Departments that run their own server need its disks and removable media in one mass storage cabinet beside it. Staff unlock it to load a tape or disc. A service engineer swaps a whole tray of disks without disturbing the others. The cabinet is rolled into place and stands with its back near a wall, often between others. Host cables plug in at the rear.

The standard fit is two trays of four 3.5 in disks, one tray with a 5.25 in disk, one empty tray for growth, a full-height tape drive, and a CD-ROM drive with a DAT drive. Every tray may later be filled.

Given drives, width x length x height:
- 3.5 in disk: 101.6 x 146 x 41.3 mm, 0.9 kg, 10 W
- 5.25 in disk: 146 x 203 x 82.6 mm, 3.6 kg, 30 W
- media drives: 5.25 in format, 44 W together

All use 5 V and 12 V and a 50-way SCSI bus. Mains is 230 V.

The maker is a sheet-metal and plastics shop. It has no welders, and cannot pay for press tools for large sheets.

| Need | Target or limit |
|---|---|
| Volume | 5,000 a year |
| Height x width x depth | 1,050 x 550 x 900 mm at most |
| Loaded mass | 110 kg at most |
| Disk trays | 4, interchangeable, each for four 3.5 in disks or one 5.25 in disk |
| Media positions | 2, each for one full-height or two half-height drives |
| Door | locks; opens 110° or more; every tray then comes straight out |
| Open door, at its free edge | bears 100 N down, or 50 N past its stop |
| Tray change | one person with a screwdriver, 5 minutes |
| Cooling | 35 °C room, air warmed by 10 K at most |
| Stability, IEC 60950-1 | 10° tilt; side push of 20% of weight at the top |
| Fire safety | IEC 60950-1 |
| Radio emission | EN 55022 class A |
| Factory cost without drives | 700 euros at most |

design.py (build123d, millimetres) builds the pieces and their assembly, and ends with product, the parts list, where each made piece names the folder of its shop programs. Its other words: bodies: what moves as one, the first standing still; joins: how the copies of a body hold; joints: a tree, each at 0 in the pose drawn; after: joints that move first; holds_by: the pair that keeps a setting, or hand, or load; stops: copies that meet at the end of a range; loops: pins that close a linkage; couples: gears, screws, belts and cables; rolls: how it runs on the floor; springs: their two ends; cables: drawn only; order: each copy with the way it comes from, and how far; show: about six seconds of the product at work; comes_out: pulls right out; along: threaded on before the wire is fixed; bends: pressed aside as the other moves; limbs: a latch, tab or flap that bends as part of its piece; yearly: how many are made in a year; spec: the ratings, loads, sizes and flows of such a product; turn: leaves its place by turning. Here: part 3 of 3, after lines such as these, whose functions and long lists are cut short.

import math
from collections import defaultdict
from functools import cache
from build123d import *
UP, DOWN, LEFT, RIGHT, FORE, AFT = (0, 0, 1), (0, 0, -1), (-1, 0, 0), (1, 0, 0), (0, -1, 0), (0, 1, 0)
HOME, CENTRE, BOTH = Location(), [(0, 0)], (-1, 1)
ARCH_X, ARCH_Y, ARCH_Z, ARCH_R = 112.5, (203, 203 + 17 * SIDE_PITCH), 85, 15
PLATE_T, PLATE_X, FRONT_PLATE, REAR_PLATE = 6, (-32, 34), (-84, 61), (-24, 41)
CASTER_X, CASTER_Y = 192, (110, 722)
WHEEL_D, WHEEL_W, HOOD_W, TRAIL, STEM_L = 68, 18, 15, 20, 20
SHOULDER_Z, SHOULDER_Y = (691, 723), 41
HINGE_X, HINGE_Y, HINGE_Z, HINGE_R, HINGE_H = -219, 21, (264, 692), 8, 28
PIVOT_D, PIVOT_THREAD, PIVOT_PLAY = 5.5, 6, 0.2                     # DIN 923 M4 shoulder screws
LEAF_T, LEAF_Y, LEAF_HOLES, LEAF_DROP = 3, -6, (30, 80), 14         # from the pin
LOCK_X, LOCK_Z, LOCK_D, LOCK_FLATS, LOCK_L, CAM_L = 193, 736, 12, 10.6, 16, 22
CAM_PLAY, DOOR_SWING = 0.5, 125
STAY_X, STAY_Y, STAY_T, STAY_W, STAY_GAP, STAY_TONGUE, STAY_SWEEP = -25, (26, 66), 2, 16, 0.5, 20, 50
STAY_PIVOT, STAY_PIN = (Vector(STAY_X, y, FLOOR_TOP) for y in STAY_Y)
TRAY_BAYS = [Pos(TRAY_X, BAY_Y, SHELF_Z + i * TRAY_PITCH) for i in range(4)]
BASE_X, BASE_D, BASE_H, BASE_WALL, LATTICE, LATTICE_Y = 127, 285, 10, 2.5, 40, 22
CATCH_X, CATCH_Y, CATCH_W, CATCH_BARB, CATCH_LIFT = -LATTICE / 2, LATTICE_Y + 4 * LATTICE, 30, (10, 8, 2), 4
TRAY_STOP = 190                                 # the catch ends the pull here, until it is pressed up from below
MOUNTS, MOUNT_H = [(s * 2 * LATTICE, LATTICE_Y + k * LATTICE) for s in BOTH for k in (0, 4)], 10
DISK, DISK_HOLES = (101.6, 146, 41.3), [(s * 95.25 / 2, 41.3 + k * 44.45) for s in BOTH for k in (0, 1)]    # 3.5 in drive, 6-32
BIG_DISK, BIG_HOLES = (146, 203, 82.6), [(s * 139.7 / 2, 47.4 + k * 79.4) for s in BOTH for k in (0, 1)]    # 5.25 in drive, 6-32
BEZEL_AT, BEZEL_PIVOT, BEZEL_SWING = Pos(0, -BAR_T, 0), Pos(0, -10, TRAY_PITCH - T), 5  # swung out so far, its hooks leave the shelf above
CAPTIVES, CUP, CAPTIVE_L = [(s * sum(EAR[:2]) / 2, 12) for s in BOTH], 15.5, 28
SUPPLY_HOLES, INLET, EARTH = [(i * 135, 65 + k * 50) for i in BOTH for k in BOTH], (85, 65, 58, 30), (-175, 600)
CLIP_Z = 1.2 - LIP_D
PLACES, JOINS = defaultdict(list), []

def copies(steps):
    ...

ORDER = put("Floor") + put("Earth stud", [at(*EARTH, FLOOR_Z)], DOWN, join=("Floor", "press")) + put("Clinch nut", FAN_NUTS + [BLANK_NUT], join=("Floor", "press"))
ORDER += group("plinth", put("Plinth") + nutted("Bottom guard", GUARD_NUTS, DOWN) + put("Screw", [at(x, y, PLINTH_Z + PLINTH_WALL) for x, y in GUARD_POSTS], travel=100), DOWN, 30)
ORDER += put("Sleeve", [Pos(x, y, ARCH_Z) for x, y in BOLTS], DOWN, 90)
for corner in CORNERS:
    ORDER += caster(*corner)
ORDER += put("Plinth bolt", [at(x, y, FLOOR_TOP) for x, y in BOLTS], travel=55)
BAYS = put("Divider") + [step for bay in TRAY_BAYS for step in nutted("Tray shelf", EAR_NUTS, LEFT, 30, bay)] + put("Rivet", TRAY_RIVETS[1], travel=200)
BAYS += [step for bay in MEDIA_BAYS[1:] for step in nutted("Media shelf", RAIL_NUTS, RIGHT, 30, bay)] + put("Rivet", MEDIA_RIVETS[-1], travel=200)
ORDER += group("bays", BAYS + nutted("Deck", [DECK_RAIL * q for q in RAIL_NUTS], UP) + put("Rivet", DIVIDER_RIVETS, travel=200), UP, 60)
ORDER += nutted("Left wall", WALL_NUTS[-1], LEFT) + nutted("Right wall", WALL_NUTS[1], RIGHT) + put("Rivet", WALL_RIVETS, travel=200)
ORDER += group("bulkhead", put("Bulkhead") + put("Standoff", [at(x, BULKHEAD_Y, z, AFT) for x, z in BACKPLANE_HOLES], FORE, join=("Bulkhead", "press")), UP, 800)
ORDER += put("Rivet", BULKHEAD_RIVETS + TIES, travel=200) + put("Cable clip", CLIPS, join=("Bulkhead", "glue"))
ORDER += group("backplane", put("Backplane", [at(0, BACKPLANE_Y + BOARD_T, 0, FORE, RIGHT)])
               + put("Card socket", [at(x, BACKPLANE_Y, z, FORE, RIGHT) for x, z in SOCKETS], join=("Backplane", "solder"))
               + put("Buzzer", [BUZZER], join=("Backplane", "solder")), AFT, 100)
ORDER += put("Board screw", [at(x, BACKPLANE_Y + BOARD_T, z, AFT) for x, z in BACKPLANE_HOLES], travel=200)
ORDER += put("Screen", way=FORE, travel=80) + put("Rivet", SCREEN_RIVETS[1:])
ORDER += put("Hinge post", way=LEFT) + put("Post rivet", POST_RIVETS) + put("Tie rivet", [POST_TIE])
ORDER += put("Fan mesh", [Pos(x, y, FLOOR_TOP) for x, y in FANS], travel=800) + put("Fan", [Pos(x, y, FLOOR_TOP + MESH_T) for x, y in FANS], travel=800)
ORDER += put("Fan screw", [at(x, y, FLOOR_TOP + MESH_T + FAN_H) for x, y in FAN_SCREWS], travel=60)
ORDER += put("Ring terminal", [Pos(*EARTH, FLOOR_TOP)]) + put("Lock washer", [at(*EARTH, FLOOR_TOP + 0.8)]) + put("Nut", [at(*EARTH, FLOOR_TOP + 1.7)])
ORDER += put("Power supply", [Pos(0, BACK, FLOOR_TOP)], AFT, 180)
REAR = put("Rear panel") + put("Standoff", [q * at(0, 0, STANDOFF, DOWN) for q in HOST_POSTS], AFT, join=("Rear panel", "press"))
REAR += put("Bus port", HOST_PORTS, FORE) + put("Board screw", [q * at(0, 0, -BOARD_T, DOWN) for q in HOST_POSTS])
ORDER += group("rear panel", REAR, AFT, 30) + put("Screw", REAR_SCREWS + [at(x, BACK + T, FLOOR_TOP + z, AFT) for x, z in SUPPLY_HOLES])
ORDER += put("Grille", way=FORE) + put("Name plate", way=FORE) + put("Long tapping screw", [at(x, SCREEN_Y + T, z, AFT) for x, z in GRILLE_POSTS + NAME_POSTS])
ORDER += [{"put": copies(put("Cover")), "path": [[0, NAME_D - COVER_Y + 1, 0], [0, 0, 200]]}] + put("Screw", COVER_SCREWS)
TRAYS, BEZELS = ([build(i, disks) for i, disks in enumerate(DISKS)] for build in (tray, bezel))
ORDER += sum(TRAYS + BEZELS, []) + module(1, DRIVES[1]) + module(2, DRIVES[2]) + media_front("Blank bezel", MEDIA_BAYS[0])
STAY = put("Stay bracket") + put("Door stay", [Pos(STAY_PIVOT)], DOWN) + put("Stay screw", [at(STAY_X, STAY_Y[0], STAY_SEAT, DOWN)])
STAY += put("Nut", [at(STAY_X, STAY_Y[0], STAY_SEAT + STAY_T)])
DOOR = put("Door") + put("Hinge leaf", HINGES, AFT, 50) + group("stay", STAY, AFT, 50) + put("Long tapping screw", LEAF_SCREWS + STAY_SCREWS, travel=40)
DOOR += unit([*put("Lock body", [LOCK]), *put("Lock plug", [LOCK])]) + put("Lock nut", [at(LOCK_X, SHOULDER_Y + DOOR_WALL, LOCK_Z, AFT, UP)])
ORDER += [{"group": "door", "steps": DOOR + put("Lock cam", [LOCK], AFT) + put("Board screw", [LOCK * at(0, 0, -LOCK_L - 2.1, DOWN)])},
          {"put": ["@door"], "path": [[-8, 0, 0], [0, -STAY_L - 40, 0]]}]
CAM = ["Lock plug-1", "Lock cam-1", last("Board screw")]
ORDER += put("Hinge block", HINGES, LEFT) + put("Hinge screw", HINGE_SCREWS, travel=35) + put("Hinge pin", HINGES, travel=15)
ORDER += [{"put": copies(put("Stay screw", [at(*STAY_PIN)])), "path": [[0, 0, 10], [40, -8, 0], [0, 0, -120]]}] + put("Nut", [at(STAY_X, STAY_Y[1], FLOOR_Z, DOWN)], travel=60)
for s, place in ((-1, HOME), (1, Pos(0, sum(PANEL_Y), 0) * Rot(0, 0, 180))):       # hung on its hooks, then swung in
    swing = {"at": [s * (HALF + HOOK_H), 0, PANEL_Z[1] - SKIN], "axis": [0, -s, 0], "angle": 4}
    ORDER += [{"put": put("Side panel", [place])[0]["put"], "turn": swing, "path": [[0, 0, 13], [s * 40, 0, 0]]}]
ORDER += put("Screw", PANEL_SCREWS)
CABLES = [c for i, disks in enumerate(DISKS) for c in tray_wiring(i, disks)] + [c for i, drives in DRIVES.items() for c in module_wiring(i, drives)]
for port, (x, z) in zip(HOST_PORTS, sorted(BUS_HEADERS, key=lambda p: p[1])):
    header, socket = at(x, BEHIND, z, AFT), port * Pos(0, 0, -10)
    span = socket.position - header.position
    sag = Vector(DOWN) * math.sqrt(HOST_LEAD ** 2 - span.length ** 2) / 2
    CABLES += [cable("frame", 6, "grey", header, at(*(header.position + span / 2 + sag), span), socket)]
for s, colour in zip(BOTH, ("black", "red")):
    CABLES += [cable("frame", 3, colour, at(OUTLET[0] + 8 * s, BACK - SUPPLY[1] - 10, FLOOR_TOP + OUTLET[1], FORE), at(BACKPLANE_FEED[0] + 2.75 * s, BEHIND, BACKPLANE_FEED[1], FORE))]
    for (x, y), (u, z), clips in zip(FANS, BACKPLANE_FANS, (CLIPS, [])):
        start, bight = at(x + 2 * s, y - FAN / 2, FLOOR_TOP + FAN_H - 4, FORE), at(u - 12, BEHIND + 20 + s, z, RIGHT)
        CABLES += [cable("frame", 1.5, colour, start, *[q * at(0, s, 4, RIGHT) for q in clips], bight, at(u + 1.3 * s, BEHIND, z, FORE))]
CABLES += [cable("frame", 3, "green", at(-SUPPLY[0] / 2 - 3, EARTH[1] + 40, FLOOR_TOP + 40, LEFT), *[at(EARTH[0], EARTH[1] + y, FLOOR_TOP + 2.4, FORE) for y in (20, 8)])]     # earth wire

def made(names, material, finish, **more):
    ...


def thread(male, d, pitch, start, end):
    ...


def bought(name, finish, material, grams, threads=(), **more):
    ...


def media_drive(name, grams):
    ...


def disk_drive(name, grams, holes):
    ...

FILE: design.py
def caster_parts(end, name):
    top = ARCH_Z - PLATE_T
    return {end + " caster stem": bought(name, "zinc steel", "steel", 35, [thread(True, 10, 1.5, (0, 0, top), (0, 0, top + STEM_L))]),
            end + " caster hood": bought(name, "dark grey plastic", "PA6", 70), end + " caster wheels": bought(name, "grey plastic", "PA6", 130)}


CASTERS = [(f"{end} caster %s-{k + 1}", s * CASTER_X, y) for end, y in zip(("Front", "Rear"), CASTER_Y) for k, s in enumerate(BOTH)]
UNLOCKED = {"lock": 90, "door": DOOR_SWING}
LOOSENED = -CLIP_Z - 0.6 - CUP - 2              # a screw springs out until its clip meets the cup
CAM_LOCK = "cam lock M12 x 16, quarter turn"
SCREWS = {f"screw {k + 1}": (k + 1, p.position, f"bezel {k // 2 + 1}") for k, p in enumerate(PLACES["Captive screw"])}
UNHOOKED = [{**UNLOCKED, f"screw {2 * i + 1}.slide": LOOSENED, f"screw {2 * i + 2}.slide": LOOSENED, f"bezel {i + 1}.turn": BEZEL_SWING} for i in range(4)]
BEZEL_OFF = 50
EAR_NUT = dict(enumerate([nut for nut, sheet, _ in JOINS if sheet.startswith("Tray shelf")], 1))

product = {
    "name": "Mass storage cabinet",
    "yearly": 5000,

    "pieces": {
        **made(["Floor", "Left wall", "Right wall", "Deck", "Divider", "Bulkhead", "Screen", "Rear panel", "Bottom guard", "Tray shelf", "Media shelf",
                "Carrier", "Disk cage", "Card bracket", "Media bracket", "Door stay", "Stay bracket"], "galvanised steel DX51D", "zinc steel"),
        **made(["Drive plate"], "stainless spring steel 301", "stainless steel", flexible=True),
        **made(["Cover", "Side panel"], "steel DC01", "#dedbd2 paint"),
        **made(["Front caster plate", "Rear caster plate", "Hinge post", "Sleeve"], "mild steel S235", "zinc steel"),
        **made(["Hinge leaf"], "structural steel S355", "zinc steel"),
        **made(["Door", "Grille", "Name plate"], "PC-ABS V0", "#dedbd2 plastic"),
        **made(["Tray bezel", "Media bezel", "Blank bezel"], "PC-ABS V0", "#dedbd2 plastic", inside="nickel"),      # the plating shields the bays
        **made(["Plinth"], "PP-GF30", "#bdbbb5 plastic"),
        **made(["Tray base"], "PC V0", "dark grey plastic"),
        **made(["Hinge block"], "aluminium 6063-T6", "#dedbd2 paint"),
        **made(["Backplane", "Converter card", "Lamp board"], "FR4", "green"),
        **caster_parts("Front", "twin-wheel swivel caster 68 with brake, M10 stem, 50 kg"),
        **caster_parts("Rear", "twin-wheel fixed caster 68, M10 stem, 50 kg"),
        "Screw foot": bought("screw foot 30, M10 x 90, hexagon 17, with locking patch", "zinc steel", "steel", 100, [thread(True, 10, 1.5, (0, 0, 14), (0, 0, 96))]),
        "Lock body": bought(CAM_LOCK, "chrome", "zinc", 10, [thread(True, LOCK_D, 1, (0, 0, 0), (0, 0, -LOCK_L))]),
        "Lock plug": bought(CAM_LOCK, "chrome", "brass", 6, [thread(False, 3, 0.5, (0, 0, -LOCK_L - 2.1), (0, 0, 5.9 - LOCK_L))]),
        "Lock cam": bought("straight cam 22 for cam lock", "zinc steel", "steel", 4),
        "Power supply": bought("enclosed power supply 230 V to 48 V 600 W with fused, switched and earthed IEC inlet", "zinc steel", "steel", 6000,
                               [thread(False, 4, 0.7, (x, 0, z), (x, -10, z)) for x, z in SUPPLY_HOLES]),
        "Fan": bought("fan 120 x 38, 48 V 7 W", "black plastic", "PBT", 300),
        "Fan mesh": bought("stainless wire fan screen 120 x 120, 1.5 mesh, 0.45 wire", "stainless steel", "stainless steel 304", 30),
        "Small disk": disk_drive("3.5 in SCSI disk drive with delayed start, 5 V and 12 V, 10 W", 900, DISK_HOLES),
        "Large disk": disk_drive("5.25 in SCSI disk drive, 5 V and 12 V, 30 W", 3600, BIG_HOLES),
        "Tape drive": media_drive("5.25 in full-height SCSI tape drive, 5 V and 12 V, 25 W", 3000),
        "CD-ROM drive": media_drive("5.25 in half-height SCSI CD-ROM drive, 5 V and 12 V, 10 W", 1200),
        "DAT drive": media_drive("5.25 in half-height SCSI DAT drive, 5 V and 12 V, 9 W", 1100),
        "Card socket": bought("card edge connector 2 x 22, 2.54 pitch, slot 9.4 deep", "black plastic", "PBT", 10),
        "Bus port": bought("50-way shielded SCSI panel socket", "nickel", "steel", 20),
        "Terminator": bought("50-way SCSI terminator plug", "grey plastic", "ABS", 30),
        "Finger strip": bought("clip-on EMI finger strip, 12 fingers", "nickel", "stainless spring steel 301", 8, flexible=True),
        "Side finger strip": bought("clip-on EMI finger strip, 4 fingers", "nickel", "stainless spring steel 301", 3, flexible=True),
        "Shock mount": bought("rubber shock mount 15 x 10, M4 stud and M4 socket", "black rubber", "rubber NR", 5,
                              [thread(True, 4, 0.7, (0, 0, 0), (0, 0, -6)), thread(False, 4, 0.7, (0, 0, MOUNT_H), (0, 0, MOUNT_H - 6))]),
        "Grommet": bought("damping grommet 8 high for a 9 hole", "black rubber", "rubber NR", 1),
        "Ferrule": bought("countersunk grommet ferrule 6 x 7 for M3", "brass", "brass", 1),
        "Captive screw": bought(f"slotted captive panel screw M4 x {CAPTIVE_L}", "nickel", "steel", 6, [thread(True, 4, 0.7, (0, 0, CLIP_Z), (0, 0, -CAPTIVE_L))]),
        "Screw spring": {"folder": "screw_spring", "material": "stainless steel 304", "finish": "stainless steel"},
        **{name: bought(f"shoulder screw DIN 923 M4 x {shoulder} with locking patch", "zinc steel", "steel", 2, [thread(True, 4, 0.7, (0, 0, 0), (0, 0, -PIVOT_THREAD))])
           for name, shoulder in (("Hinge pin", LEAF_T + 1), ("Stay screw", STAY_T + STAY_GAP))},
        "Ring terminal": bought("crimp ring terminal M4, 1.5 mm2", "tin", "copper", 1),
        "Lock washer": bought("serrated lock washer DIN 6798 A M4", "zinc steel", "steel", 0.2),
        "Cable clip": bought("self-adhesive cable clip 16 x 16", "white plastic", "PA6", 1),
        "Buzzer": bought("piezo buzzer 14 x 8 for boards", "black plastic", "PBT", 2),
        "Disk screw": bought("pan head screw 6-32 x 3/16 in with locking patch", "zinc steel", "steel", 1, [thread(True, 3.5, 0.794, (0, 0, 0), (0, 0, -4.8))]),
        # Plinth bolts and the screws of mounts, drives, fans, hinges and cam have a locking patch; the lock's nut is its own
        **{name: {"bought": size} for name, size in {
            "Clinch nut": "CLINCH M4", "Stem nut": "ISO7040 M10", "Post rivet": "RIVET 4x3.2", "Tie rivet": "RIVET 4x4.4",
            "Retaining clip": "DIN6799 3.2", "Lock nut": "ISO4035 M12x1", "Earth stud": "STUD M4x10", "Nut": "ISO4032 M4", "Standoff": "STANDOFF M3x8",
            "Insert": "INSERT M4x6", "Rivet": "RIVET 4x2.4", "Short rivet": "RIVET 4x2.2", "Plinth bolt": "ISO4762 M6x50",
            "Screw": "ISO7045 M4x8", "Hinge screw": "ISO7045 M4x12", "Mount screw": "ISO7045 M4x6", "Fan screw": "ISO7045 M4x45", "Board screw": "ISO7045 M3x6",
            "Drive screw": "ISO10642 M3x12", "Tapping screw": "TAPPING 3.5x9.5", "Long tapping screw": "TAPPING 3.5x13", "Small tapping screw": "TAPPING 2.9x9.5"}.items()},
    },
    "bodies": {
        "frame": ["Floor-1"],
        "door": [name for name in copies(DOOR) if name not in CAM + ["Door stay-1"]],
        "stay": ["Door stay-1"],
        "cam": CAM,
        **{f"tray {i + 1}": copies(steps) for i, steps in enumerate(TRAYS)},
        **{f"bezel {i + 1}": [name for name in copies(steps) if not name.startswith(("Captive", "Retaining"))] for i, steps in enumerate(BEZELS)},
        **{name: [f"Captive screw-{k}", f"Retaining clip-{k}"] for name, (k, _, _) in SCREWS.items()},
        **{f"{part} {i + 1}": [name % part] for i, (name, _, _) in enumerate(CASTERS) for part in ("hood", "wheels")[i > 1:]},
    },
    "joins": JOINS,
    "joints": [
        {"name": "door", "type": "hinge", "on": "frame", "moves": "door", "at": [HINGE_X, HINGE_Y, HINGE_Z[0]], "axis": DOWN, "range": [0, DOOR_SWING], "after": {"lock": 90}},
        # The stay has no range of its own: its slot swings it 70 degrees as the door opens
        {"name": "stay", "type": "hinge", "on": "door", "moves": "stay", "at": list(STAY_PIVOT), "axis": UP},
        {"name": "lock", "type": "hinge", "on": "door", "moves": "cam", "at": [LOCK_X, SHOULDER_Y, LOCK_Z], "axis": AFT, "range": [0, 90], "holds_by": ["Lock body-1", "Lock plug-1"]},
        *[{"name": f"tray {i + 1}", "type": "slide", "on": "frame", "moves": f"tray {i + 1}", "at": list(bay.position), "axis": FORE, "range": [0, 310], "comes_out": True,
           "after": {**UNHOOKED[i], f"bezel {i + 1}.slide": BEZEL_OFF, f"catch {i + 1}": CATCH_LIFT}} for i, bay in enumerate(TRAY_BAYS)],
        *[{"name": f"bezel {i + 1}", "type": "turn-slide", "on": f"tray {i + 1}", "moves": f"bezel {i + 1}", "at": list((bay * BEZEL_PIVOT).position), "axis": FORE, "about": LEFT,
           "range": {"turn": [0, BEZEL_SWING], "slide": [0, BEZEL_OFF]}, "comes_out": True, "after": UNHOOKED[i]} for i, bay in enumerate(TRAY_BAYS)],
        *[{"name": name, "type": "turn-slide", "on": body, "moves": name, "at": list(p), "axis": FORE, "range": [0, LOOSENED], "after": UNLOCKED,
           "holds_by": [f"Captive screw-{k}", EAR_NUT[k]]} for name, (k, p, body) in SCREWS.items()],
        *[{"name": f"swivel {i + 1}", "type": "hinge", "on": "frame", "moves": f"hood {i + 1}", "at": [x, y, ARCH_Z], "axis": UP} for i, (_, x, y) in enumerate(CASTERS[:2])],
        *[{"name": f"wheel {i + 1}", "type": "hinge", "on": f"hood {i + 1}" if i < 2 else "frame", "moves": f"wheels {i + 1}", "at": [x, y - TRAIL, WHEEL_D / 2], "axis": RIGHT} for i, (_, x, y) in enumerate(CASTERS)],
    ],
    "stops": [{"joint": "door", "at": 0, "between": ["Door-1", "Right wall-1"]}, {"joint": "door", "at": DOOR_SWING, "between": ["Door stay-1", "Stay screw-2"]}]
             + [{"joint": f"tray {i}", "at": 0, "between": [f"Tray base-{i}", f"Tray shelf-{i}"]} for i in range(1, 5)],
    "limbs": [{"name": f"catch {i + 1}", "of": f"Tray base-{i + 1}", "at": list(bay.position + (CATCH_X, CATCH_Y + LATTICE - 2, BASE_WALL / 2)), "axis": LEFT, "range": [0, CATCH_LIFT],
               "box": [[CATCH_X - CATCH_W / 2 - 1, CATCH_Y - LATTICE + 3, -3], [CATCH_X + CATCH_W / 2 + 1, CATCH_Y + LATTICE - 2, BASE_WALL + 1]]} for i, bay in enumerate(TRAY_BAYS)],
    "loops": [{"between": ["stay", "frame"], "type": "slot", "at": list(STAY_PIN), "axis": UP, "along": AFT}],
    "couples": [{"follows": name + ".slide", "drive": name + ".turn", "ratio": 0.7 / 360, "between": [EAR_NUT[k], f"Captive screw-{k}"]}
                for name, (k, _, _) in SCREWS.items()],
    "springs": [{"copy": f"Screw spring-{k}", "from": [body, list(p + Vector(0, CUP, 0))], "to": [name, list(p)]} for name, (k, p, body) in SCREWS.items()],
    "bends": [[f"Finger strip-{i + 1}", above] for i, above in enumerate(("Tray shelf-2", "Tray shelf-3", "Tray shelf-4", "Deck-1"))]
             + [[f"Side finger strip-{i + 1}", wall] for i, wall in enumerate(("Left wall-1", "Divider-1") * 4)],
    "rolls": {"along": FORE, "wheels": [[f"wheel {i + 1}", name % "wheels"] for i, (name, _, _) in enumerate(CASTERS)]},
    "cables": CABLES,
    "spec": {"size": [770, 500, 880], "grams": 90000, "volts": 230, "watts": 250},
    "order": ORDER,
    "show": [{"move": {"lock": 90}, "seconds": 0.7}, {"move": {"door": DOOR_SWING}, "seconds": 1.5}, {"light": True, "seconds": 1},
             {"move": {f"screw {k}.{way}": to for k in (7, 8) for way, to in (("slide", LOOSENED), ("turn", 360 * LOOSENED / 0.7))}, "seconds": 1},
             {"move": {"bezel 4.turn": BEZEL_SWING}, "seconds": 0.4}, {"move": {"bezel 4.slide": BEZEL_OFF}, "seconds": 0.5}, {"move": {"tray 4": TRAY_STOP}, "seconds": 1.4}],
}
